**Background**

Centrifugal pumps on farms, building sites and small waterworks can't start until the air is out of the pump and its suction pipe. Many of these sites have no power for a vacuum pump. They need a hand-worked priming pump head that stays on the pipework. One person works it until water arrives, then starts the main pump.

**Goals**

- Draw 30 litres of air down to a vacuum of 15 inHg (51 kPa) in 45 full strokes or fewer.
- Need no more than 120 N at the hand at that vacuum.
- Show the operator plainly when water has arrived.
- Let the water out after use, so that frost does no harm.
- Let wearing parts be changed on site with ordinary hand tools, and the handle come off without any.

**Constraints**

- Connection: one end fitting with a 1-1/4 NPT outside thread, which carries the head, and a 3/4 NPT inside thread for the priming line. A coupling up to 55 mm across goes on the outside thread.
- Room: body no more than 210 mm across; no more than 400 mm high without the handle, wherever the handle stands; handle's end no more than 700 mm from the body's axis.
- Mass: no more than 5.5 kg.
- Misuse: 250 N at the hand, against either end of the stroke, without lasting damage.
- Environment: outdoors all year. The head runs dry for most of each priming, then passes water with silt and sand.
- Volume: 1,000 a year.
- Cost: no more than 110 euros in parts and labour.
- Maker: a small pump builder with a general machine shop. Tools costing tens of thousands of euros are out, and one person assembles each head at a bench.

**Design reasoning**

**What 30 litres and 45 strokes ask**

Each stroke removes less air as the pressure falls, because the air thins and the dead space expands again. If the dead space is half the displacement V, the count is 30/(1.5 V) × ln(67.5/16.5). For 45 strokes V must be 0.63 L. Operators cut strokes short, so I aim for about 0.8 L. Rubber gives under vacuum, so the plunger should sweep about 0.9 L.

The load cases are:
- 51 kPa on the plunger, every stroke;
- 250 N at the hand against either stop.

**Wide and short, or slim and tall**

The work per stroke is the same for any bore, so the room decides.

| Mean diameter | Stroke for 0.91 L | Result |
|---|---|---|
| 85 mm | 160 mm | Connection 33, plunger 47, travel in the chamber 160 and above it 160: 400 mm before any lever |
| 117 mm | 85 mm | Fits |
| 150 mm | 52 mm | Flange about 208 mm, and 216 over the lever's mounting |

At 117 mm the pull is π/4 × 117² × 0.051 = 548 N. I design for 560 N.

**85 mm of travel in silty water**

| Element | For | Against |
|---|---|---|
| Sliding piston | Long stroke | Needs a finished bore and a guide; silt scores both, and it runs dry |
| Flat diaphragm | Simple | 155 mm free and 100 mm plate: ±15 mm sweeps only 0.39 L and already stretches the rubber 14% |
| Rolling diaphragm | Long stroke, nothing slides | Needs a mould and backing plates |

The rolling diaphragm wins. Its 2 mm neoprene wall rolls between a 128 mm bowl and a 106 mm plate. The fold's centre-line radius is 4 mm, so bending strains the surface by 1/4 = 25%. Two cups, back to back, support the wall: the lower one under vacuum, the upper one when water presses from below.

The bowls need no finished bore, only 2° of draft. The upper one ends in an open neck, where the operator sees water spill. With no rod seal there, the rod may lean.

**Pushing down for the heavy stroke**

560 N against 120 N asks for a ratio of at least 4.7. With the pivot beyond the rod, the operator would lift on the suction stroke. I put it between hand and rod, so body weight helps.

The pins are 87.6 mm apart and mid-grip is 459 mm from the fulcrum: 560 × 87.6/459 = 107 N. The handle is 18 in of 1/2 in pipe; 24 in would reach 757 mm from the axis. It swings 60°, from 34.5° above level to 25.5° below.

A swing from level downwards would take the thumbscrew past the post at about 3 mm and the socket at about 5 mm, where no guard fits, and hang the grip about 155 mm below the connection's end. So the socket stands 35° higher on the lever. Socket and thumbscrew stay at least 29 mm from the post, where a finger needs 25, and the grip about 75 mm above the connection's end. The fitting instructions ask for 100 mm free below the grip, for the hand.

The rod leans up to 5° and clears the neck's bore by 4.1 mm. The diaphragm centres its lower end. The neck ends 30 mm below the lever's nose at its lowest: a neck 22 mm taller would leave 8 mm, which can crush a finger, and the hairpin clip could brush it.

**Metal must stop the handle, not rubber**

Two cast ledges in each bowl meet the plate's rim. They lie square to the lever's plane, where the plunger's tilt changes the rim's height least. At the lower stop the rod's line passes 60 mm from the fulcrum, so 250 N at the hand gives 250 × 459/60 = 1,900 N in the rod. The post then carries about 2,100 N.

At the thumbscrew's dimple the handle sees at most 250 × 361/570 = 158 MPa; the steel yields at 235.

**Two valves without springs**

The inlet is a loose rubber disk on a 20 mm seat. It lifts 5 mm, which opens π × 20 × 5 = 314 mm², the same as the bore. Four lips, undercut in cast lugs, cage it.

The outlet is a flapper moulded into the diaphragm's floor. It shuts a 20 mm port in the lower plate. A peg on the floor keys both plates, so port, flapper and window stay in line.

**Pieces for 1,000 a year**

The castings come to about 2.8 kg. In iron they would weigh 2.8 × 7.2/2.7 = 7.5 kg, over the limit for the whole head. Die casting tools are out of reach, so they are sand cast.

| Piece | Material | Process, and what it asks |
|---|---|---|
| Housings | Aluminium A356 | Sand cast, sealing faces machined, ports tapped; draft, fillets, walls of about 5.5 mm |
| Lever | Aluminium A356 | Sand cast on its side over cores, drilled in a jig; draft from the middle plane |
| Diaphragm | Neoprene | Compression moulded; no undercuts |
| Check disk | Neoprene | Cut from 6 mm sheet; flat |
| Plates | Stainless 304 | Spun on one mandrel, then cut differently; 9 mm corner |
| Connecting rod | Stainless 304 | Thread rolled, eye bent cold; soft wire |
| Fulcrum post | Bolt steel 23MnB4 | Thread rolled, eye bent soft, then hardened and zinc plated |
| Handle | Steel S235 | Sawn from pipe, one end turned, the other knurled, zinc coated |
| Grip | EPDM | Compression moulded over a mandrel; shallow grooves |

Bought parts are the screws, nuts, washers, spacer, clevis pins, split rings, hairpin clips and a 1/8 NPT drain cock. The parts clamped on the rod are stainless, as they stand in water.

**Putting it together**

1. Flex the disk under its lips; screw in the drain cock.
2. Stack nut, washer, upper plate, spacer, diaphragm, lower plate, sealing washer and self-locking nut on the rod. The spacer limits the floor's squeeze.
3. Lay the diaphragm's bead in its groove, lower the upper housing over the rod's eye, and fit four 1/4-20 bolts. Two lands meet and leave 3.2 mm for the 4 mm bead, a 20% squeeze.
4. Screw in the post, set its height by half turns and lock it.
5. Fit the lever, pins and clips, then the handle, thumbscrew and grip.

**Check against the brief**

| Target | Verdict |
|---|---|
| 30 L to 51 kPa in 45 strokes | To be tested; 35 to 37 estimated, with 0.8 L of displacement and 0.4 L of dead space |
| 120 N at the hand | Not shown yet: 107 N square to the handle at its highest, about two-thirds through the stroke, leaves 13 N for friction and the rubber's stiffness. Both must be measured; if they take more, the handle must be longer |
| Water seen | Met: open neck |
| Drained against frost | Missed in part: the cock empties the lower chamber, but water above the diaphragm stays. It must get a way down to the cock: a lifter for the flapper, worked with the handle up, when the floor lies lowest, and holes low in the upper plate's skirt, whose strength is then to be worked out |
| Service | Met: bolts and nuts take spanners, the handle's thumbscrew none |
| Threads and coupling | Met; the drain's wing stays 3 mm clear of a 55 mm coupling |
| 210 mm across | Met: 183.5 mm over the lug |
| 400 mm high | Met: 383 mm over the lever's socket, handle up |
| 700 mm reach | Met: 604 mm, handle level |
| 5.5 kg | Met: about 4.6 kg estimated |
| 250 N at the stops | To be tested. Margins are thin: about 211 MPa in a plate that yields at 215, and 290 in the rod's thread, above annealed 304's 215, so it relies on the hardening from drawing and rolling. The unrolled wire beside it, under 12 N·m and 1,900 N, sees about 230. At the upper stop 250 × 459/83 = 1,380 N bends the rod's open eye with 12.6 N·m: about 230 MPa, and more on the inside of the curve. Sample rods and plates must bear both stops' loads without staying bent, or wire, thread and plates must be thicker |
| Outdoors, dry running, silt | To be tested; no seal slides, but grit can hold a valve open |
| 110 euros | Not costed. Sand castings, stock pipe, bent eyes and one mandrel for both plates serve it; parts, labour, moulds and patterns must still be priced |

I accept these trade-offs:
- A long 4 in line holding 60 L takes 70 to 75 strokes, and fewer must not be promised.
- The diaphragm has no fabric, so vacuum stretches it and costs displacement.
- Play at the fulcrum lets the grip wander about 12 mm to each side.

The model that follows doesn't have the lifter and the skirt holes of the frost drain yet. That drain, the tests named in the table, and the costing hold up its release.

design.py (build123d, millimetres) builds the pieces and their assembly, and ends with product, the parts list, where each made piece names the folder of its shop programs. Its other words: bodies: what moves as one, the first standing still; joins: how the copies of a body hold; joints: a tree, each at 0 in the pose drawn; after: joints that move first; holds_by: the pair that keeps a setting, or hand, or load; flexible: thin and springy; stops: copies that meet at the end of a range; loops: pins that close a linkage; order: each copy with the way it comes from, and how far; show: about six seconds of the product at work; stands: false if it is held, hung or bolted down; mounted: what a wall, door or bench holds; comes_out: pulls right out; slings: cloth or cord fast to two bodies; in_place: wound, tied or threaded where it sits; limbs: a latch, tab or flap that bends as part of its piece; yearly: how many are made in a year; spec: the ratings, loads, sizes and flows of such a product.

FILE: design.py
"""Lever-operated diaphragm hand primer. Millimetres and degrees."""

from math import asin, cos, degrees, hypot, radians, sin, sqrt, tan

from build123d import *


ABOVE, BELOW = (Align.CENTER, Align.CENTER, Align.MIN), (Align.CENTER, Align.CENTER, Align.MAX)

# Threads: major diameter, pitch
UNC_1_4 = (6.35, 25.4 / 20)
UNC_3_8 = (9.53, 25.4 / 16)
UNC_1_2 = (12.7, 25.4 / 13)
UNF_1_4 = (6.35, 25.4 / 28)
# The two ports are cut with NPT taper taps, to the gauge; they and the cock are drawn straight, at a size within their taper
NPT_1_8 = (10, 25.4 / 27)  # drain port, 10.24 at its mouth
NPT_3_4 = (25.8, 25.4 / 14)  # inlet, inside, 26.57 at its mouth and 25.3 at its end
NPT_1_1_4 = (42.16, 25.4 / 11.5)  # inlet, outside
PIPE_TAP_DRILLS = {NPT_1_8: 8.75, NPT_3_4: 23.4}  # the NPT tap drills, 11/32 and 59/64 in
NPT_TAPER, NPT_TAPER_L = 1 / 16, 13.5  # on the diameter; so far from its end 1-1/4 NPT reaches the pipe's size

# Housings: heights from the flange's face
FLANGE_Z, FLANGE_GAP = 107.8, 1.6  # middle of the joint, with the connection's end at 0, and the gap at its rim
LAND_D, LAND_BORE, LAND_H = 171, 146, FLANGE_GAP / 2  # two lands meet under the bolts, and set the bead's squeeze to 20%
FLANGE_D, FLANGE_T = 175, 6
BOLT_CIRCLE, BOLT_HOLE, BOLTS, BOLT_START = 162, 6.75, 4, 45
DRAFT, CAST_R, BLEND_R, STOCK = 2, 2, 3, 2
BOWL_R, SHOULDER_H, CROWN_R, CROWN_H = 69.5, 64, 52.5, 81
BORE_R, ROOM_SHOULDER_H, ROOM_FLOOR_R, ROOM_H, BORE_EDGE_R = 64, 61.5, 51, 74, 1.5
RIB_D, RIB_OUT, RIB_H = 11, 2.5, 66.5
LUG_X, LUG_H, LUG_R = 96, 71, 3
LUG_W = 72  # width of the lugs
NECK_D, NECK_H = 48, 89  # the neck ends a finger's room below the lever's nose
NECK_BORE = 39
SPIGOT_H, SPIGOT_FOOT, SPIGOT_RELIEF_W, SPIGOT_RELIEF_D, SPIGOT_CHAMFER = 107, 83, 4, 39, 1.5
INLET_THREAD_L, INLET_DEPTH, SEAT_BORE = 20, 23, 20
GROOVE_W, GROOVE_DEPTH = 5, 0.8
SEAT_H, SEAT_D, CAGE_D, LIP_D, LIP_T = 73, 29, 34, 27, 3
CAGE_LUGS, CAGE_LUG_W, CAGE_LUG_R = 4, 8, 23
STOP_W, STOP_Y = 12, 44  # two ledges in each bowl meet a plate's rim, however it is turned, and end the stroke
DRAIN, DRAIN_TAP_L = (-29, 35), 12
POST_X, POST_THREAD_DEPTH, POST_HOLE_DEPTH = 80, 26, 32

# Diaphragm, plates and check disk
BEAD_CIRCLE, BEAD_D, WALL_T = 138.5, 4, 2
ROLL_OUTER_R, ROLL_DEPTH, ROLL_EDGE_R = 62.5, 15, 3
FLOOR_Z, FLOOR_T, FLOOR_HOLE = 10, 3.2, 15.5  # as thick as the spacer that stands in its hole
SEAL_RADII, SEAL_W, SEAL_H = (9.5, 43), 2, 4  # two rings on the floor, which the plates squeeze by 20%
PEG_X, PEG_D, PEG_COLLAR_D = -25, 8, 12  # a peg keys both plates to the floor, and its collar seals their holes
FLAPPER_X, CAP_D, CAP_H, CAP_T, PORT_D, FLAPPER_LIFT = 26.5, 26, 10, 3, 20, 30
FLAPPER_SET = 1  # moulded so many degrees toe down about its hinge, so that the whole brim presses on the plate
WINDOW_W, WINDOW_L, HINGE_W, HINGE_Y = 29, 34, 12, 16
WINDOW = (FLAPPER_X, (WINDOW_L - WINDOW_W) / 2)
# The plates are two cups, back to back: the wall rolls on the lower one under vacuum, and on the upper one under pressure
PLATE_D, PLATE_H, PLATE_T, PLATE_R, PLATE_RIM_R, PLATE_HOLE = 106, 22, 3, 9, 1.5, 10
DISK_D, DISK_T, DISK_LIFT = 33, 6, 5
CAGE_TOP = SEAT_H - DISK_T - DISK_LIFT - LIP_T

# Lever: x along the handle, from the fulcrum
FULCRUM_Z, HANDLE_ANGLE = 194.5, 4.5  # the handle stands high enough to keep the socket a finger's room from the post
SWING_UP, SWING_DOWN = 39, 21  # of the handle, for 85 of stroke
LEVER_T, LEVER_TOP, LEVER_EDGE_R = 22, 23.5, 1.2
NOSE_R, ARM_R, ARM_X, ARM_THROAT, ARM_END = 16.5, 84.5, -34.1, 83, 128.6  # the arm is an arc about (ARM_X, ARM_Y)
ARM_Y = LEVER_TOP - NOSE_R - ARM_R
NOSE = (ARM_X + ARM_R * cos(radians(ARM_END)), ARM_Y + ARM_R * sin(radians(ARM_END)))
LOBE_FRONT, LOBE_BACK, LOBE_Y, THROAT_R = -24, 31, -29, 11
SOCKET_START, SOCKET_END, SOCKET_BOTTOM, SOCKET_W, SOCKET_Y = 45, 109, -13.5, 36, 8.5
SOCKET_D, SOCKET_DEPTH = 21, 47  # reamed
SOCKET_FLAT, BOSS_X, BOSS_L, BOSS_W, BOSS_Y = 18, 98, 16, 14, -18
FORK_W, FORK_DEPTH, POCKET_W, POCKET_R, POCKET_BACK, POCKET_FRONT, POCKET_WALL_L = 10.5, 15, 13.5, 18, 52, 145, 49
PAD_D, PAD_GAP = 25, 12  # two milled pads in the pocket guide the lever on the post's eye
PIN_HOLE = 9.53  # 3/8 in reamer

# Eyebolts, handle and grip
EYE_D, EYE_NECK, EYE_WRAP = 9.7, 60, 278
ROD_WIRE, ROD_TAIL, ROD_THREAD_L = 8.5, 16, 36
POST_WIRE, POST_L, POST_THREAD_L = 11.5, 144, 43
PIPE_D, PIPE_WALL, PIPE_L, PIPE_CHAMFER = 21.3, 2.8, 457, 0.8  # 1/2 in schedule 40 pipe, 18 in long
TANG_D, TANG_RUN_OUT = 20.9, 2  # the pipe's end is turned to a close fit, so that the socket takes the hand's force
DIMPLE_D, DIMPLE_DEPTH = 7, 1  # a flat seat, in which the thumbscrew's tip holds the pipe in
DIMPLE_Z, DIMPLE_Y = BOSS_X - SOCKET_END + SOCKET_DEPTH, DIMPLE_DEPTH - TANG_D / 2
PIPE_Y = SOCKET_Y + (SOCKET_D - TANG_D) / 2  # the thumbscrew presses the pipe to the socket's roof
KNURL_L = 20  # of the pipe's end, under the grip
GRIP_D, GRIP_L, GRIP_END_R = 28.5, 130, 9
GRIP_BORE, GRIP_END_T = 20, 5  # stretched 6% on to the pipe
GRIP_GROOVES, GRIP_PITCH, GRIP_FIRST, GRIP_GROOVE_R, GRIP_GROOVE_DEPTH = 25, 3.6, 20, 0.9, 0.5

# Bought parts; nuts and heads: across flats, height
BOLT_L, BOLT_HEAD, LOCK_NUT, POST_NUT = 25.4, (11.1, 4), (11.1, 5.6), (19, 11.1)
JAM_NUT, ROD_NUT = (14.3, 5.6), (14.3, 7.1)  # above and below the diaphragm
WASHER_T = 1.6
WASHER, SEAL_WASHER, SPACER = (20.6, 10.3, WASHER_T), (19, 9.6, WASHER_T), (15.9, 9.7, FLOOR_T)  # outside, bore, thickness
PIN_D, PIN_FRONT, PIN_BACK, PIN_CROSS_HOLE, RING_AT, CLIP_AT = 9.4, 23, 18, 3.2, 19, 12.4
RING_D, RING_WIRE, RING_SAG = 25.4, 1.5, 0.6  # a split ring, drawn as one closed turn
CLIP_WIRE, CLIP_LOOP_R, CLIP_LOOP_X, CLIP_LOOP_WRAP, CLIP_TIP = 1.8, 6, 20, 245, 12
THUMB_L, THUMB_W, THUMB_H, THUMB_T, THUMB_RIBS, THUMB_RIB_PITCH = 25.4, 22, 14, 3, 4, 2
COCK_HEX, COCK_THREAD_L, COCK_IN, COCK_BORE, COCK_SEAT, COCK_END = (11.1, 5), 9, 6.5, 3.5, -3, 14
WING_SPAN, WING_T, WING_LOBE_D = 30, 1.2, 7
PIN_TURNS, RING_TURNS, POST_NUT_TURN, WING_TURN = (-30, -16), (0, 8), 15, 28


def nose_pin(swing):
    """x and z of the rod's pin, from the middle of the flange joint, with the handle pressed down by swing."""
    pin = Vector(*NOSE).rotate(Axis.Z, -HANDLE_ANGLE - swing)
    return POST_X + pin.X, FULCRUM_Z + pin.Y


NOSE_X, NOSE_Z = nose_pin(0)
ROD_L = hypot(NOSE_X, NOSE_Z - FLOOR_Z)  # from the eye to the middle of the diaphragm's floor
ROD_LEAN = degrees(asin(NOSE_X / ROD_L))
PLATE_Z, RIM_Z = FLOOR_T / 2 + PLATE_T, FLOOR_T / 2 + PLATE_H  # from the middle of the floor to each plate's washer, and to its rim


def stop_height(swing, side):
    """How far from its flange face a stop ledge ends, to meet the upper (1) or lower (-1) plate at that swing."""
    x, z = nose_pin(swing)
    tilt = asin(x / ROD_L) - radians(ROD_LEAN)
    floor = z - sqrt(ROD_L**2 - x**2)
    return side * floor + RIM_Z / cos(tilt) + STOP_W / 2 * abs(tan(tilt)) - FLANGE_GAP / 2


def lean(height):
    return height * tan(radians(DRAFT))


def level(edges, z):
    return edges.filter_by_position(Axis.Z, z - 0.01, z + 0.01)


def drilled(d, depth):
    """A blind hole from z = 0 down, with the drill's point."""
    with BuildPart(mode=Mode.PRIVATE) as hole:
        with BuildSketch(Plane.XZ):
            Polygon((0, 0), (0, -depth - 0.3 * d), (d / 2, -depth), (d / 2, 0), align=None)
        revolve(axis=Axis.Z)
    return hole.part


def tapped(thread, length, depth):
    with BuildPart(mode=Mode.PRIVATE) as hole:
        add(drilled(tap_drill(thread), depth))
        Cylinder(thread[0] / 2, length, align=BELOW)
    return hole.part


def tap_drill(thread):
    return PIPE_TAP_DRILLS.get(thread, round((thread[0] - thread[1]) * 20) / 20)


def bowl(neck_h, stop_h):
    """What both housings share as cast: bowl, solid neck, ribs, lug, flange and stop ledges."""
    with BuildPart(mode=Mode.PRIVATE) as rib:
        with BuildSketch(), Locations((BOWL_R + RIB_OUT - RIB_D / 2, 0)):
            Circle(RIB_D / 2)
        with BuildSketch(Plane.XY.offset(RIB_H)), Locations((BOWL_R + RIB_OUT - RIB_D / 2 - lean(RIB_H), 0)):
            Circle(RIB_D / 2)
        loft()
        fillet(rib.edges().group_by(Axis.Z)[-1], CAST_R)
    with BuildPart(mode=Mode.PRIVATE) as lug:
        with BuildSketch(), Locations((LUG_X, 0)):
            RectangleRounded(LUG_X / 2, LUG_W, LUG_R + lean(LUG_H), align=(Align.MAX, Align.CENTER))
        extrude(amount=LUG_H, taper=DRAFT)
        fillet(lug.edges().group_by(Axis.Z)[-1], CAST_R)
    with BuildPart(mode=Mode.PRIVATE) as room:
        with BuildSketch(Plane.XZ) as inside:
            Polygon((0, 0), (BORE_R, 0), (BORE_R - lean(ROOM_SHOULDER_H), ROOM_SHOULDER_H), (ROOM_FLOOR_R, ROOM_H), (0, ROOM_H), align=None)
            fillet(inside.vertices().filter_by(lambda v: v.X > 0 and v.Y > 0), 2 * BLEND_R)
        revolve(axis=Axis.Z)
        with BuildSketch(Plane.XY.offset(stop_h)), PolarLocations(STOP_Y, 2, 90):
            RectangleRounded(BORE_R / 2, STOP_W, BLEND_R, align=(Align.MIN, Align.CENTER))
        extrude(amount=ROOM_H, taper=-DRAFT, mode=Mode.SUBTRACT)
        fillet(room.edges(Select.NEW), CAST_R)
    with BuildPart(mode=Mode.PRIVATE) as body:
        with BuildSketch(Plane.XZ) as outside:
            Polygon((0, 0), (BOWL_R, 0), (BOWL_R - lean(SHOULDER_H), SHOULDER_H), (CROWN_R, CROWN_H), (NECK_D / 2, CROWN_H),
                    (NECK_D / 2 - lean(neck_h - CROWN_H), neck_h), (0, neck_h), align=None)
            fillet(outside.vertices().filter_by(lambda v: v.X > 0 and v.Y > SHOULDER_H), CAST_R)
            fillet(outside.vertices().filter_by(lambda v: v.Y > 0).sort_by(Axis.X)[-1], CAST_R / 2)
        revolve(axis=Axis.Z)
        with PolarLocations(0, BOLTS, BOLT_START):
            add(rib.part)
        fillet(body.edges(Select.NEW).filter_by(lambda e: e.center().Z > 1), BLEND_R)
        add(lug.part)
        fillet(body.edges(Select.NEW).filter_by(lambda e: e.center().Z > 1), BLEND_R)
        with BuildSketch():
            Circle(FLANGE_D / 2)
        extrude(amount=FLANGE_T, taper=DRAFT)
        fillet(level(body.edges(Select.NEW), FLANGE_T), CAST_R)
        add(room.part, mode=Mode.SUBTRACT)
    return body.part


def with_flange_machined(casting):
    """Adds the round edge that the diaphragm rolls over, the land, the bead's groove and the bolt holes."""
    with BuildPart(mode=Mode.PRIVATE) as housing:
        add(casting)
        fillet(housing.faces().sort_by(Axis.Z)[0].inner_wires()[0].edges(), BORE_EDGE_R)
        with BuildSketch():
            Circle(LAND_D / 2)
            Circle(LAND_BORE / 2, mode=Mode.SUBTRACT)
        extrude(amount=-LAND_H)
        with BuildSketch():
            Circle((BEAD_CIRCLE + GROOVE_W) / 2)
            Circle((BEAD_CIRCLE - GROOVE_W) / 2, mode=Mode.SUBTRACT)
        extrude(amount=GROOVE_DEPTH, mode=Mode.SUBTRACT)
        with PolarLocations(BOLT_CIRCLE / 2, BOLTS, BOLT_START):
            Hole(BOLT_HOLE / 2, 2 * FLANGE_T)
    return housing.part


def upper_casting():
    with BuildPart(mode=Mode.PRIVATE) as casting:
        add(bowl(NECK_H, stop_height(SWING_DOWN, 1)))
        with BuildSketch(Plane.XY.offset(NECK_H)):
            Circle(NECK_BORE / 2)
        extrude(amount=ROOM_H - NECK_H, taper=-DRAFT, mode=Mode.SUBTRACT)
    return casting.part


def make_upper_housing():
    with BuildPart() as housing:
        add(with_flange_machined(upper_casting()))
        with Locations((POST_X, 0, LUG_H)):
            add(tapped(UNC_1_2, POST_THREAD_DEPTH, POST_HOLE_DEPTH), mode=Mode.SUBTRACT)
    return housing.part


def lower_casting():
    with BuildPart(mode=Mode.PRIVATE) as casting:
        add(bowl(SPIGOT_H + STOCK, stop_height(-SWING_UP, -1)))
        with BuildSketch(Plane.XY.offset(CAGE_TOP)), PolarLocations(CAGE_LUG_R, CAGE_LUGS, BOLT_START):
            RectangleRounded(CAGE_LUG_R - LIP_D / 2 + 2, CAGE_LUG_W, CAST_R, align=(Align.MAX, Align.CENTER))
        extrude(amount=ROOM_H - CAGE_TOP, taper=-DRAFT)
        fillet(level(casting.edges(), ROOM_H).filter_by(lambda e: hypot(e.center().X, e.center().Y) < CAGE_LUG_R + 1), CAST_R)
        with Locations((0, 0, ROOM_H)):  # the raised seat
            Cylinder(SEAT_D / 2, ROOM_H - SEAT_H + STOCK, align=BELOW)
    return casting.part


def spigot_d(along):
    """The diameter of the taper thread's cone, so far from the spigot's end."""
    return NPT_1_1_4[0] + (along - NPT_TAPER_L) * NPT_TAPER


def make_lower_housing():
    with BuildPart() as housing:
        add(with_flange_machined(lower_casting()))
        spigot_r, tip_r, relief_end = NPT_1_1_4[0] / 2, spigot_d(SPIGOT_CHAMFER) / 2, SPIGOT_FOOT + SPIGOT_RELIEF_W
        with BuildSketch(Plane.XZ):  # the spigot, turned from the neck
            Polygon((0, SPIGOT_H), (tip_r - SPIGOT_CHAMFER, SPIGOT_H), (tip_r, SPIGOT_H - SPIGOT_CHAMFER), (spigot_r, SPIGOT_H - NPT_TAPER_L),
                    (spigot_r, relief_end), (SPIGOT_RELIEF_D / 2, relief_end), (SPIGOT_RELIEF_D / 2, SPIGOT_FOOT),
                    (NECK_D, SPIGOT_FOOT), (NECK_D, SPIGOT_H + 2 * STOCK), (0, SPIGOT_H + 2 * STOCK), align=None)
        revolve(axis=Axis.Z, mode=Mode.SUBTRACT)
        with Locations((0, 0, SPIGOT_H)):
            add(tapped(NPT_3_4, INLET_THREAD_L, INLET_DEPTH), mode=Mode.SUBTRACT)
            Hole(SEAT_BORE / 2, SPIGOT_H)
        with Locations((0, 0, SEAT_H)):  # the seat, and the cage under the lips
            Cylinder(LIP_D / 2, SEAT_H - CAGE_TOP, align=BELOW, mode=Mode.SUBTRACT)
            Cylinder(CAGE_D / 2, DISK_T + DISK_LIFT, align=BELOW, mode=Mode.SUBTRACT)
        with Locations((*DRAIN, CROWN_H)):
            Hole(NPT_1_8[0] / 2, DRAIN_TAP_L)
    return housing.part


def lever_pockets(pad_gap):
    """The fork at the nose and the pocket at the fulcrum, drawn on past the lever's outline."""
    with BuildPart(mode=Mode.PRIVATE) as pockets:
        with BuildSketch(), Locations(Location(NOSE, ARM_END + 90)), Locations((-FORK_DEPTH, 0)):
            Rectangle(3 * NOSE_R, 3.5 * NOSE_R, align=(Align.MIN, Align.CENTER))
        extrude(amount=FORK_W / 2, both=True, taper=DRAFT)
        with BuildSketch():
            with BuildLine():
                roof = CenterArc((0, 0), POCKET_R, POCKET_BACK, POCKET_FRONT - POCKET_BACK)
                back, front = roof @ 0 - (roof % 0) * POCKET_WALL_L, roof @ 1 + (roof % 1) * POCKET_WALL_L
                Polyline(roof @ 1, front, (front.X, 2 * LOBE_Y), (back.X, 2 * LOBE_Y), (back.X, 2 * SOCKET_BOTTOM), back, roof @ 0)
            make_face()
        extrude(amount=POCKET_W / 2, both=True, taper=DRAFT)
        fillet(pockets.faces().filter_by(Plane.XY).edges(), CAST_R)
        with BuildSketch(Plane.XY.offset(POCKET_W / 2), Plane.YX.offset(POCKET_W / 2)):
            Circle(PAD_D / 2)
        extrude(amount=(pad_gap - POCKET_W) / 2, taper=DRAFT, mode=Mode.SUBTRACT)
    return pockets.part


def lever_casting():
    """The lever's outside, with draft from its middle plane."""
    with BuildPart(mode=Mode.PRIVATE) as socket:
        with BuildSketch() as outline:
            boss, rise = (BOSS_X - BOSS_L / 2, BOSS_X + BOSS_L / 2), SOCKET_BOTTOM - BOSS_Y
            Polygon((LOBE_BACK, SOCKET_BOTTOM), (boss[0] - rise, SOCKET_BOTTOM), (boss[0], BOSS_Y), (boss[1], BOSS_Y),
                    (SOCKET_END, SOCKET_BOTTOM), (SOCKET_END, LEVER_TOP), (LOBE_BACK, LEVER_TOP), align=None)
            fillet(outline.vertices().filter_by(lambda v: v.X > LOBE_BACK), CAST_R)
        extrude(amount=SOCKET_W / 2, taper=DRAFT)
        with BuildSketch(Plane.YZ) as gable:
            Polygon((BOSS_Y, 0), (LEVER_TOP, 0), (LEVER_TOP, SOCKET_FLAT / 2), (SOCKET_Y, SOCKET_W / 2), (BOSS_Y, BOSS_W / 2), align=None)
            fillet(gable.vertices().sort_by(Axis.Y)[-1], CAST_R)
        extrude(amount=SOCKET_END, mode=Mode.INTERSECT)
        split(bisect_by=Plane((SOCKET_START, 0, LEVER_T / 2), z_dir=(2, 0, -1)))
    with BuildPart(mode=Mode.PRIVATE) as lever:
        with BuildSketch() as outline:
            with BuildLine():
                back = CenterArc((ARM_X, ARM_Y), ARM_R + NOSE_R, 90, ARM_END - 90)
                CenterArc(NOSE, NOSE_R, ARM_END, 180)
                belly = CenterArc((ARM_X, ARM_Y), ARM_R - NOSE_R, ARM_THROAT, ARM_END - ARM_THROAT)
                Polyline(belly @ 0, (LOBE_FRONT, LOBE_Y), (LOBE_BACK, LOBE_Y), (SOCKET_START, SOCKET_BOTTOM), (SOCKET_START + CAST_R, SOCKET_Y),
                         (SOCKET_START + CAST_R, LEVER_TOP), back @ 0)
            make_face()
            fillet(outline.vertices().sort_by_distance(belly @ 0)[0], THROAT_R)
            fillet(outline.vertices().filter_by(lambda v: abs(v.Y - LOBE_Y) < 0.01), 2 * CAST_R)
        extrude(amount=LEVER_T / 2)
        draft(lever.faces().filter_by(Plane.XY, reverse=True), Plane.XY, DRAFT)
        fillet(lever.edges().group_by(Axis.Z)[-1], LEVER_EDGE_R)
        add(socket.part)
        mirror(about=Plane.XY)
    return lever.part


def make_lever():
    with BuildPart() as lever:
        add(lever_casting())
        add(lever_pockets(PAD_GAP), mode=Mode.SUBTRACT)
        with Locations((0, 0), NOSE):
            Hole(PIN_HOLE / 2)
        with Locations(Plane((SOCKET_END, SOCKET_Y, 0), z_dir=(1, 0, 0))):
            add(drilled(SOCKET_D, SOCKET_DEPTH), mode=Mode.SUBTRACT)
        with Locations(Plane((BOSS_X, BOSS_Y, 0), z_dir=(0, -1, 0))):
            Hole(UNC_1_4[0] / 2, SOCKET_Y - BOSS_Y)
    return lever.part


def eye_bend(wire):
    """The eye's centre-line radius, and how far below its centre the straight shank ends."""
    radius = (EYE_D + wire) / 2
    return radius, 2 * radius * sin(radians(EYE_NECK))


def eyebolt(wire, length, thread, thread_l):
    radius, neck = eye_bend(wire)
    with BuildPart() as bolt:
        with BuildLine() as path:
            shank = Line((0, -length), (0, -neck))
            out = JernArc(shank @ 1, shank % 1, radius, -EYE_NECK)
            JernArc(out @ 1, out % 1, radius, EYE_WRAP)
        with BuildSketch(Plane.XZ.offset(length)):
            Circle(wire / 2)
        sweep(path=path.line)
        with BuildSketch(Plane.XZ.offset(length)):
            Circle(thread[0] / 2)
        extrude(amount=-thread_l)
    return bolt.part


def make_connecting_rod():
    return eyebolt(ROD_WIRE, ROD_L + ROD_TAIL, UNC_3_8, ROD_THREAD_L)


def make_fulcrum_post():
    return eyebolt(POST_WIRE, POST_L, UNC_1_2, POST_THREAD_L)

def roll_line():
    """The middle of the diaphragm's wall, from the floor to the bead."""
    inner, outer = (PLATE_D + WALL_T) / 2, ROLL_OUTER_R - lean(ROLL_DEPTH)
    roll_r = (outer - inner) / 2
    with BuildLine(mode=Mode.PRIVATE) as line:
        FilletPolyline((0, FLOOR_Z), (inner, FLOOR_Z), (inner, -ROLL_DEPTH), (outer, -ROLL_DEPTH), (ROLL_OUTER_R, 0), (BEAD_CIRCLE / 2, 0),
                       radius=[PLATE_R + WALL_T / 2, roll_r, roll_r, ROLL_EDGE_R])
    return line.wire()

def make_diaphragm():
    # The deep cup is moulded half rolled over, as it stands in mid-stroke
    with BuildPart() as diaphragm:
        with BuildSketch(Plane.XZ):
            make_face(roll_line().offset_2d(WALL_T / 2).edges())
            with Locations((BEAD_CIRCLE / 2, 0)):
                Circle(BEAD_D / 2)
            with Locations((0, FLOOR_Z)):
                SlotCenterToCenter(PLATE_D - 2 * PLATE_R, FLOOR_T)
            with Locations([(r, FLOOR_Z) for r in SEAL_RADII]):
                SlotOverall(SEAL_H, SEAL_W, rotation=90)
            split(bisect_by=Plane.YZ.offset(FLOOR_HOLE / 2))
        revolve(axis=Axis.Z)
        with Locations((PEG_X, 0, FLOOR_Z)):
            Cylinder(PEG_COLLAR_D / 2, SEAL_H)
            Cylinder(PEG_D / 2, 2 * PLATE_Z)
        underside = Plane.XY.offset(FLOOR_Z - FLOOR_T / 2)
        with BuildSketch(underside):  # the gap round the flapper, which leaves its hinge as thick as the floor
            with Locations(WINDOW):
                SlotOverall(WINDOW_L, WINDOW_W, rotation=90)
            with Locations((FLAPPER_X, 0)):
                Rectangle(HINGE_W, WINDOW_L, align=(Align.CENTER, Align.MIN), mode=Mode.SUBTRACT)
        extrude(amount=FLOOR_T, mode=Mode.SUBTRACT)
        with Locations(underside.location * Pos(FLAPPER_X, HINGE_Y) * Rot(X=FLAPPER_SET) * Pos(Y=-HINGE_Y)):  # a hollow cap, whose brim shuts the port
            Cone(CAP_D / 2, CAP_D / 2 - lean(CAP_H), CAP_H, align=ABOVE)
            Cone(PORT_D / 2, PORT_D / 2 - lean(CAP_H), CAP_H - CAP_T, align=ABOVE, mode=Mode.SUBTRACT)
        fillet(diaphragm.faces().sort_by(Axis.Z)[-1].edges(), WALL_T / 2)
    return diaphragm.part


def plate_cup():
    with BuildPart(mode=Mode.PRIVATE) as cup:
        Cylinder(PLATE_D / 2, PLATE_H, align=ABOVE)
        fillet(cup.edges().group_by(Axis.Z)[0], PLATE_R)
        offset(amount=-PLATE_T, openings=cup.faces().sort_by(Axis.Z)[-1])
        fillet(cup.faces().sort_by(Axis.Z)[-1].outer_wire().edges(), PLATE_RIM_R)
        Hole(PLATE_HOLE / 2)
        with Locations((PEG_X, 0)):
            Hole(PEG_D / 2)
    return cup.part


def make_upper_plate():
    with BuildPart() as plate:
        add(plate_cup())
        with BuildSketch(), Locations(WINDOW):
            SlotOverall(WINDOW_L, WINDOW_W, rotation=90)
        extrude(amount=PLATE_T, mode=Mode.SUBTRACT)
    return plate.part


def make_lower_plate():
    with BuildPart() as plate:
        add(plate_cup())
        with Locations((FLAPPER_X, 0)):
            Hole(PORT_D / 2)
    return plate.part


def make_check_disk():
    with BuildPart() as disk:
        Cylinder(DISK_D / 2, DISK_T, align=ABOVE)
    return disk.part


def make_handle():
    with BuildPart() as handle:
        with BuildSketch(Plane.XZ) as wall:
            Polygon((PIPE_D / 2 - PIPE_WALL, 0), (TANG_D / 2, 0), (TANG_D / 2, SOCKET_DEPTH), (PIPE_D / 2, SOCKET_DEPTH + TANG_RUN_OUT),
                    (PIPE_D / 2, PIPE_L), (PIPE_D / 2 - PIPE_WALL, PIPE_L), align=None)
            chamfer([wall.vertices().group_by(Axis.Y)[end].sort_by(Axis.X)[-1] for end in (0, -1)], PIPE_CHAMFER)
        revolve(axis=Axis.Z)
        with BuildSketch(Plane.XZ.offset(-DIMPLE_Y)), Locations((0, DIMPLE_Z)):
            Circle(DIMPLE_D / 2)
        extrude(amount=PIPE_WALL, mode=Mode.SUBTRACT)
    return handle.part


def make_grip():
    with BuildPart() as grip:
        with BuildSketch(Plane.XZ) as section:
            Rectangle(GRIP_D / 2, GRIP_L, align=Align.MIN)
            fillet(section.vertices().group_by(Axis.X)[-1].sort_by(Axis.Y)[-1], GRIP_END_R)
            fillet(section.vertices().group_by(Axis.X)[-1].sort_by(Axis.Y)[0], CAST_R)
            with Locations([(GRIP_D / 2 + GRIP_GROOVE_R - GRIP_GROOVE_DEPTH, GRIP_FIRST + i * GRIP_PITCH) for i in range(GRIP_GROOVES)]):
                Circle(GRIP_GROOVE_R, mode=Mode.SUBTRACT)
            Rectangle(GRIP_BORE / 2, GRIP_L - GRIP_END_T, align=Align.MIN, mode=Mode.SUBTRACT)
        revolve(axis=Axis.Z)
    return grip.part


def hexagon(flats, height):
    with BuildPart(mode=Mode.PRIVATE) as prism:
        Cylinder(0.6 * flats, height, align=ABOVE)
        chamfer(prism.edges().filter_by(GeomType.CIRCLE), 0.1 * flats)
        with BuildSketch():
            RegularPolygon(flats / 2, 6, major_radius=False)
        extrude(amount=height, mode=Mode.INTERSECT)
    return prism.part


def make_nut(size, thread):
    with BuildPart() as nut:
        add(hexagon(*size))
        Hole(thread[0] / 2)
        chamfer(nut.edges(Select.LAST).filter_by(GeomType.CIRCLE), thread[1] / 4)
    return nut.part


def make_flange_bolt():
    with BuildPart() as bolt:
        add(hexagon(*BOLT_HEAD))
        Cylinder(UNC_1_4[0] / 2, BOLT_L, align=BELOW)
        chamfer(bolt.edges().group_by(Axis.Z)[0], UNC_1_4[1] / 2)
    return bolt.part


def make_washer(outside, bore, thickness):
    with BuildPart() as washer:
        Cylinder(outside / 2, thickness, align=ABOVE)
        Hole(bore / 2)
    return washer.part


def make_pin():
    with BuildPart() as pin:
        with BuildSketch(Plane.XY.offset(-PIN_BACK)):
            Circle(PIN_D / 2)
        extrude(amount=PIN_BACK + PIN_FRONT)
        chamfer(pin.edges().filter_by(GeomType.CIRCLE), 0.8)
        with BuildSketch(Plane.YZ), Locations((0, RING_AT), (0, -CLIP_AT)):
            Circle(PIN_CROSS_HOLE / 2)
        extrude(amount=PIN_D, both=True, mode=Mode.SUBTRACT)
    return pin.part


def make_pull_ring():
    with BuildPart() as ring, Locations((0, RING_SAG - (RING_D - RING_WIRE) / 2)):
        Torus((RING_D - RING_WIRE) / 2, RING_WIRE / 2)
    return ring.part


def make_hairpin_clip():
    hug = (PIN_D + CLIP_WIRE) / 2
    with BuildPart() as clip:
        with BuildLine() as path:
            leg = Line((-CLIP_TIP, 0), (CLIP_LOOP_X, 0))
            loop = JernArc(leg @ 1, leg % 1, CLIP_LOOP_R, -CLIP_LOOP_WRAP)
            round_pin = CenterArc((0, 0), hug, -50, -80)
            Spline(loop @ 1, round_pin @ 0, tangents=(loop % 1, round_pin % 0))
            JernArc(round_pin @ 1, round_pin % 1, 2 * CLIP_WIRE, 80)
        with BuildSketch(Plane.YZ.offset(-CLIP_TIP)):
            Circle(CLIP_WIRE / 2)
        sweep(path=path.line)
    return clip.part


def make_thumbscrew():
    """The tip is at the origin."""
    middle = THUMB_L + THUMB_H / 2 + 2
    with BuildPart() as screw:
        with BuildSketch(Plane.XZ):
            with Locations((0, middle)):
                Ellipse(THUMB_W / 2, THUMB_H / 2)
            Polygon((-2, THUMB_L - 1), (2, THUMB_L - 1), (THUMB_W / 3, middle - THUMB_H / 3), (-THUMB_W / 3, middle - THUMB_H / 3), align=None)
        extrude(amount=THUMB_T / 2, both=True)
        with BuildSketch(Plane.YZ), Locations((0, middle)), GridLocations(THUMB_T, THUMB_RIB_PITCH, 2, THUMB_RIBS):
            Circle(THUMB_RIB_PITCH / 4)
        extrude(amount=THUMB_W / 2, both=True, mode=Mode.SUBTRACT)
        Cylinder(UNC_1_4[0] / 2, THUMB_L, align=ABOVE)
        chamfer(screw.edges().group_by(Axis.Z)[0], UNC_1_4[1] / 2)
    return screw.part


def make_drain_body():
    """z = 0 is the housing's outer face."""
    with BuildPart() as body:
        with Locations((0, 0, COCK_THREAD_L - COCK_IN)):
            Cylinder(NPT_1_8[0] / 2, COCK_THREAD_L, align=BELOW)
            add(hexagon(*COCK_HEX))
        with Locations((0, 0, COCK_SEAT)):
            Cylinder(UNF_1_4[0] / 2, 2 * COCK_THREAD_L, align=ABOVE, mode=Mode.SUBTRACT)
        Hole(COCK_BORE / 2)
    return body.part


def make_drain_stem():
    tip, thread = COCK_BORE / 2, UNF_1_4[0] / 2
    with BuildPart() as stem:
        with BuildSketch(Plane.XZ):  # a cone on the seat, a waist with cross holes, and a hollow threaded shank
            Polygon((0, COCK_SEAT - tip), (tip + 0.5, COCK_SEAT + 0.5), (tip + 0.5, 1), (thread, 1), (thread, COCK_END),
                    (tip - 0.5, COCK_END), (tip - 0.5, -1.5), (0, -1.5), align=None)
        revolve(axis=Axis.Z)
        with BuildSketch(Plane.YZ), Locations((0, -0.3)):
            Circle(1)
        extrude(amount=thread, both=True, mode=Mode.SUBTRACT)
    return stem.part


def make_drain_wing():
    with BuildPart() as wing:
        with BuildSketch(Plane.XY.offset(COCK_END)):
            Circle(COCK_HEX[0] / 2)
            SlotOverall(WING_SPAN - WING_LOBE_D / 2, WING_LOBE_D * 0.75)
            Circle(UNF_1_4[0] / 2, mode=Mode.SUBTRACT)
        extrude(amount=-WING_T)
        with BuildSketch(Plane.XZ), Locations((0, COCK_END - WING_LOBE_D / 2 + 0.3)), GridLocations(WING_SPAN - WING_LOBE_D, 0, 2, 1):
            Circle(WING_LOBE_D / 2)
        extrude(amount=WING_T, both=True)
    return wing.part


# Places
MIDDLE = Location((0, 0, FLANGE_Z))
UPPER = MIDDLE * Pos(Z=FLANGE_GAP / 2)
LOWER = MIDDLE * Rot(X=180) * Pos(Z=FLANGE_GAP / 2)
FULCRUM = MIDDLE * Pos(POST_X, 0, FULCRUM_Z) * Rot(X=90)
ROD_EYE = MIDDLE * Pos(NOSE_X, 0, NOSE_Z) * Rot(X=90)
ROD = ROD_EYE * Rot(Z=-ROD_LEAN) * Rot(Y=180)
LEVER = FULCRUM * Rot(Z=-HANDLE_ANGLE)
HANDLE = LEVER * Pos(SOCKET_END - SOCKET_DEPTH, PIPE_Y) * Rot(Y=90)
THUMB = LEVER * Pos(BOSS_X, PIPE_Y + DIMPLE_Y) * Rot(X=90)
FLOOR = MIDDLE * Pos(Z=FLOOR_Z)
COCK = LOWER * Pos(*DRAIN, CROWN_H)
BOLT_PLACES = [Pos(p.position) * Pos(Z=FLANGE_T) for p in PolarLocations(BOLT_CIRCLE / 2, BOLTS, BOLT_START)]
PIN_PLACES = [eye * Rot(Z=turn) for eye, turn in zip((FULCRUM, ROD_EYE), PIN_TURNS)]
RING_PLACES = [pin * Pos(Z=RING_AT) * Rot(Z=turn) for pin, turn in zip(PIN_PLACES, RING_TURNS)]
CLIP_PLACES = [pin * Pos(Z=-CLIP_AT) * Rot(Z=-turn) for pin, turn in zip(PIN_PLACES, RING_TURNS)]


def on_rod(z, height):
    """The place of a washer or nut whose underside is z above the middle of the floor."""
    # Nuts, washers and plates stand square to the rod and tilt the rubber floor with it; they are drawn level
    return FLOOR * Pos((z + height / 2) * tan(radians(ROD_LEAN)), 0, z)


if __name__ == "__main__":
    assembly = Compound(children=[
        LOWER * make_lower_housing(),  # Lower housing-1
        UPPER * make_upper_housing(),  # Upper housing-1
        MIDDLE * make_diaphragm(),  # Diaphragm-1
        FLOOR * Pos(Z=FLOOR_T / 2) * make_upper_plate(),  # Upper plate-1
        FLOOR * Rot(X=180) * Pos(Z=FLOOR_T / 2) * make_lower_plate(),  # Lower plate-1
        LOWER * Pos(Z=SEAT_H - DISK_T) * make_check_disk(),  # Check disk-1
        ROD * make_connecting_rod(),  # Connecting rod-1
        FULCRUM * make_fulcrum_post(),  # Fulcrum post-1
        LEVER * make_lever(),  # Lever-1
        HANDLE * make_handle(),  # Handle-1
        HANDLE * Pos(Z=PIPE_L + GRIP_END_T - GRIP_L) * make_grip(),  # Grip-1
        on_rod(PLATE_Z + WASHER_T, JAM_NUT[1]) * make_nut(JAM_NUT, UNC_3_8),  # Jam nut-1
        on_rod(PLATE_Z, WASHER_T) * make_washer(*WASHER),  # Washer-1
        on_rod(-FLOOR_T / 2, FLOOR_T) * make_washer(*SPACER),  # Spacer-1
        on_rod(-PLATE_Z - WASHER_T, WASHER_T) * make_washer(*SEAL_WASHER),  # Sealing washer-1
        on_rod(-PLATE_Z - WASHER_T - ROD_NUT[1], ROD_NUT[1]) * make_nut(ROD_NUT, UNC_3_8),  # Rod nut-1
        *[UPPER * place * make_flange_bolt() for place in BOLT_PLACES],  # Flange bolt
        *[LOWER * place * make_nut(LOCK_NUT, UNC_1_4) for place in BOLT_PLACES],  # Lock nut
        UPPER * Pos(POST_X, 0, LUG_H) * Rot(Z=POST_NUT_TURN) * make_nut(POST_NUT, UNC_1_2),  # Post nut-1
        *[place * make_pin() for place in PIN_PLACES],  # Pin
        *[place * make_pull_ring() for place in RING_PLACES],  # Pull ring
        *[place * make_hairpin_clip() for place in CLIP_PLACES],  # Hairpin clip
        THUMB * make_thumbscrew(),  # Thumbscrew-1
        COCK * make_drain_body(),  # Drain cock-1
        COCK * make_drain_stem(),  # Drain stem-1
        COCK * Rot(Z=WING_TURN) * make_drain_wing(),  # Drain wing-1
    ])


def at(place, *point):
    return list((place * Pos(*point or (0, 0, 0))).position)


def way(place, *direction):
    return list(Vector(at(place, *direction)) - place.position)


def thread(size, male, start, end):
    return {"male": male, "d": size[0], "pitch": round(size[1], 3), "from": start, "to": end}


def steel(name, grams, *threads):
    return {"bought": name, "material": "zinc-plated steel", "finish": "zinc steel", "grams": grams, "threads": list(threads)}


def nut(name, grams, size, thread_size):
    return steel(name, grams, thread(thread_size, False, [0, 0, 0], [0, 0, size[1]]))


def made(folder, material, finish, *threads):
    return {"folder": folder, "material": material, "finish": finish, **({"threads": list(threads)} if threads else {})}


def put(copies, start, travel):
    return {"put": copies, "from": start, "travel": travel}


UP, DOWN, FRONT, BACK = [0, 0, 1], [0, 0, -1], [0, -1, 0], [0, 1, 0]
STAINLESS = {"material": "stainless steel 304", "finish": "stainless steel"}
COCK_NAME = "drain cock 1/8 NPT with wing handle, brass"

product = {
    "name": "Lever-operated diaphragm hand primer",
    "yearly": 1000,
    "pieces": {
        "Lower housing": made("lower_housing", "aluminium A356", "aluminium"),
        "Upper housing": made("upper_housing", "aluminium A356", "aluminium", thread(UNC_1_2, False, [POST_X, 0, LUG_H], [POST_X, 0, LUG_H - POST_THREAD_DEPTH])),
        "Lever": made("lever", "aluminium A356", "aluminium"),
        "Diaphragm": made("diaphragm", "rubber CR", "black rubber"),
        "Check disk": made("check_disk", "rubber CR", "black rubber"),
        "Upper plate": made("upper_plate", "stainless steel 304", "stainless steel"),
        "Lower plate": made("lower_plate", "stainless steel 304", "stainless steel"),
        # The rod stands in the water that stays above the diaphragm; its tight eye needs annealed, lightly drawn wire (ASTM A580 condition A).
        "Connecting rod": made("connecting_rod", "stainless steel 304", "stainless steel"),
        # The post's eye is open, so it is hardened and tempered to bear a hand's full force at the stops.
        "Fulcrum post": made("fulcrum_post", "bolt steel 23MnB4", "zinc steel", thread(UNC_1_2, True, [0, -POST_L, 0], [0, POST_THREAD_L - POST_L, 0])),
        "Handle": made("handle", "mild steel S235", "zinc steel"),
        "Grip": made("grip", "rubber EPDM", "black rubber"),
        "Washer": {**steel("flat washer 3/8 in SAE, stainless", 3), **STAINLESS},
        "Spacer": {**steel("round spacer for 3/8 in screw, 5/8 x 1/8 in, stainless", 3), **STAINLESS},
        "Sealing washer": {**steel("thread-sealing washer 3/8 in, stainless with bonded nitrile lip", 2), **STAINLESS},
        "Jam nut": {**nut("hex jam nut 3/8-16 UNC, stainless", 5, JAM_NUT, UNC_3_8), **STAINLESS},
        "Rod nut": {**nut("nylon-insert jam nut 3/8-16 UNC, stainless", 5, ROD_NUT, UNC_3_8), **STAINLESS},
        "Flange bolt": steel("hex bolt 1/4-20 UNC x 1 in, zinc-plated", 9, thread(UNC_1_4, True, [0, 0, 0], [0, 0, -BOLT_L])),
        "Lock nut": nut("all-metal self-locking hex nut 1/4-20 UNC, zinc-plated", 3, LOCK_NUT, UNC_1_4),
        "Post nut": nut("hex nut 1/2-13 UNC, zinc-plated", 18, POST_NUT, UNC_1_2),
        "Pin": steel("headless clevis pin 3/8 x 1-5/8 in, two cross holes, zinc-plated", 21),
        "Pull ring": {"bought": "split ring 1 in, spring wire 1.5 mm", "grams": 1, **STAINLESS},
        "Hairpin clip": {"bought": "hairpin R-clip 1.8 mm for 3/8 in pin, zinc-plated", "material": "spring steel", "finish": "zinc steel", "grams": 2, "flexible": True},
        "Thumbscrew": steel("spade-head thumb screw 1/4-20 UNC x 1 in, zinc-plated", 12, thread(UNC_1_4, True, [0, 0, 0], [0, 0, THUMB_L])),
        "Drain cock": {"bought": COCK_NAME, "material": "brass", "finish": "brass", "grams": 8,
                       "threads": [thread(NPT_1_8, True, [0, 0, -COCK_IN], [0, 0, COCK_THREAD_L - COCK_IN]),
                                   thread(UNF_1_4, False, [0, 0, COCK_SEAT], [0, 0, COCK_THREAD_L - COCK_IN + COCK_HEX[1]])]},
        "Drain stem": {"bought": COCK_NAME, "material": "brass", "finish": "brass", "grams": 3, "threads": [thread(UNF_1_4, True, [0, 0, 1], [0, 0, COCK_END - WING_T])]},
        "Drain wing": steel(COCK_NAME, 3),
    },
    # The pins turn and float in their holes, and the rings and clips swing on them; here they ride with frame and rod
    # The post's height is set by half turns with its pin out, and locked by its nut; here it is part of the frame
    "bodies": {
        "frame": ["Lower housing-1"],
        "lever": ["Lever-1"],
        "handle": ["Handle-1", "Grip-1"],
        "thumbscrew": ["Thumbscrew-1"],
        "rod": ["Connecting rod-1", "Diaphragm-1", "Upper plate-1", "Lower plate-1", "Jam nut-1", "Washer-1", "Spacer-1", "Sealing washer-1", "Rod nut-1",
                "Pin-2", "Pull ring-2", "Hairpin clip-2"],
        "disk": ["Check disk-1"],
        "drain stem": ["Drain stem-1", "Drain wing-1"],
    },
    "joins": [["Grip-1", "Handle-1", "press"], *[[f"Pull ring-{i}", f"Pin-{i}", "linked"] for i in (1, 2)], *[[f"Hairpin clip-{i}", f"Pin-{i}", "clamp"] for i in (1, 2)]],
    "joints": [
        {"name": "stroke", "type": "hinge", "on": "frame", "moves": "lever", "at": at(FULCRUM), "axis": BACK, "range": [-SWING_UP, SWING_DOWN], "holds_by": "hand"},
        # No slide guides the rod: the diaphragm centres its lower end
        {"name": "lift", "type": "turn-slide", "on": "frame", "moves": "rod", "at": at(FLOOR), "axis": UP, "about": BACK},
        {"name": "clamp", "type": "screw", "on": "lever", "moves": "thumbscrew", "at": at(THUMB), "axis": way(THUMB, 0, 0, 1), "pitch": UNC_1_4[1],
         "range": [0, 14 * 360], "comes_out": True},
        {"name": "handle", "type": "slide", "on": "lever", "moves": "handle", "at": at(HANDLE), "axis": way(HANDLE, 0, 0, 1), "range": [0, SOCKET_DEPTH],
         "comes_out": True, "after": {"clamp": 360 * DIMPLE_DEPTH / UNC_1_4[1]}, "holds_by": ["Thumbscrew-1", "Handle-1"]},
        {"name": "inlet", "type": "slide", "on": "frame", "moves": "disk", "at": at(LOWER, 0, 0, SEAT_H), "axis": UP, "range": [0, DISK_LIFT], "holds_by": "load"},
        {"name": "drain", "type": "screw", "on": "frame", "moves": "drain stem", "at": at(COCK), "axis": DOWN, "pitch": round(UNF_1_4[1], 3), "range": [0, 720]},
    ],
    "loops": [{"between": ["lever", "rod"], "at": at(ROD_EYE), "axis": BACK}],
    "slings": [["Diaphragm-1", "frame", "rod"]],  # a rubber wall that rolls on the plates' skirts, between its bead and its floor
    "limbs": [{"name": "flapper", "of": "Diaphragm-1", "at": at(FLOOR, FLAPPER_X, HINGE_Y, 0), "axis": [-1, 0, 0], "range": [0, FLAPPER_LIFT],
               "box": [[FLAPPER_X - CAP_D / 2 - 0.5, -CAP_D / 2 - 0.5, FLOOR_Z - FLOOR_T], [FLAPPER_X + CAP_D / 2 + 0.5, HINGE_Y, FLOOR_Z + CAP_H]]}],
    "stops": [
        {"joint": "stroke", "at": SWING_DOWN, "between": ["Upper plate-1", "Upper housing-1"]},
        {"joint": "stroke", "at": -SWING_UP, "between": ["Lower plate-1", "Lower housing-1"]},
        {"joint": "clamp", "at": 0, "between": ["Thumbscrew-1", "Handle-1"]},
        {"joint": "handle", "at": 0, "between": ["Handle-1", "Lever-1"]},
        {"joint": "inlet", "at": 0, "between": ["Check disk-1", "Lower housing-1"]},
        {"joint": "inlet", "at": DISK_LIFT, "between": ["Check disk-1", "Lower housing-1"]},
    ],
    # Nuts, post, thumbscrew and drain cock are screwed along these straight moves
    "order": [
        {"put": ["Lower housing-1"]},
        put(["Check disk-1"], UP, 90),  # it is bent by hand to pass the lips
        put(["Drain cock-1", "Drain stem-1", "Drain wing-1"], DOWN, 40),
        {"group": "plunger", "steps": [{"put": ["Connecting rod-1"]}, *[put([copy], way(ROD, 0, -1, 0), 60) for copy in (
            "Jam nut-1", "Washer-1", "Upper plate-1", "Spacer-1", "Diaphragm-1", "Lower plate-1", "Sealing washer-1", "Rod nut-1")]]},
        put(["@plunger"], UP, 60),
        put(["Upper housing-1"], way(ROD, 0, 1, 0), 220),
        put([f"Flange bolt-{i + 1}" for i in range(BOLTS)], UP, 40),
        put([f"Lock nut-{i + 1}" for i in range(BOLTS)], DOWN, 20),
        {"group": "post", "steps": [{"put": ["Fulcrum post-1"]}, put(["Post nut-1"], DOWN, 40)]},
        put(["@post"], UP, 40),
        put(["Lever-1"], UP, 70),
        {"group": "fulcrum pin", "steps": [{"put": ["Pin-1"]}, {"put": ["Pull ring-1"], "in_place": "threaded"}]},
        {"group": "rod pin", "steps": [{"put": ["Pin-2"]}, {"put": ["Pull ring-2"], "in_place": "threaded"}]},
        put(["@fulcrum pin"], FRONT, 40),
        put(["@rod pin"], FRONT, 40),
        put(["Hairpin clip-1"], way(CLIP_PLACES[0], 1, 0, 0), 25),
        put(["Hairpin clip-2"], way(CLIP_PLACES[1], 1, 0, 0), 25),
        put(["Handle-1"], way(HANDLE, 0, 0, 1), 60),
        put(["Thumbscrew-1"], way(THUMB, 0, 0, 1), 20),
        put(["Grip-1"], way(HANDLE, 0, 0, 1), GRIP_L),
    ],

    "show": [
        {"move": {"stroke": -SWING_UP, "flapper": FLAPPER_LIFT}, "seconds": 0.9},
        {"move": {"flapper": 0, "inlet": DISK_LIFT}, "seconds": 0.2},
        {"move": {"stroke": SWING_DOWN}, "seconds": 1.1},
        {"move": {"flapper": FLAPPER_LIFT, "inlet": 0}, "seconds": 0.2},
        {"move": {"stroke": -SWING_UP}, "seconds": 1.1},
        {"move": {"flapper": 0, "inlet": DISK_LIFT}, "seconds": 0.2},
        {"move": {"stroke": 0}, "seconds": 0.9},
        {"move": {"inlet": 0, "drain": 720}, "seconds": 0.6},
    ],

    "spec": {
        "work": [{"drive": "stroke", "by": "arm", "out": "lift.slide", "travel": 85, "newtons": 560}],
        # A hand's full force; the 0.51 bar is a vacuum, which draws air first and then water
        "loads": [{"joint": "stroke", "newtons": 250}, {"in": "Lower housing-1", "bar": 0.51}],
        "mates": [["Lower housing-1", "3/4 NPT"], ["Lower housing-1", "1-1/4 NPT"]],
        "flows": [{"of": "water", "bar": 0.51, "in": [0, 0, FLANGE_Z - SPIGOT_H + 3], "out": at(UPPER, 10, 0, NECK_H - 3), "bore": 10,
                   "open": {"inlet": DISK_LIFT, "flapper": FLAPPER_LIFT}, "shut": {"inlet": 0, "flapper": 0}}],
    },
    "stands": False,
    "mounted": ["Lower housing-1"],
}
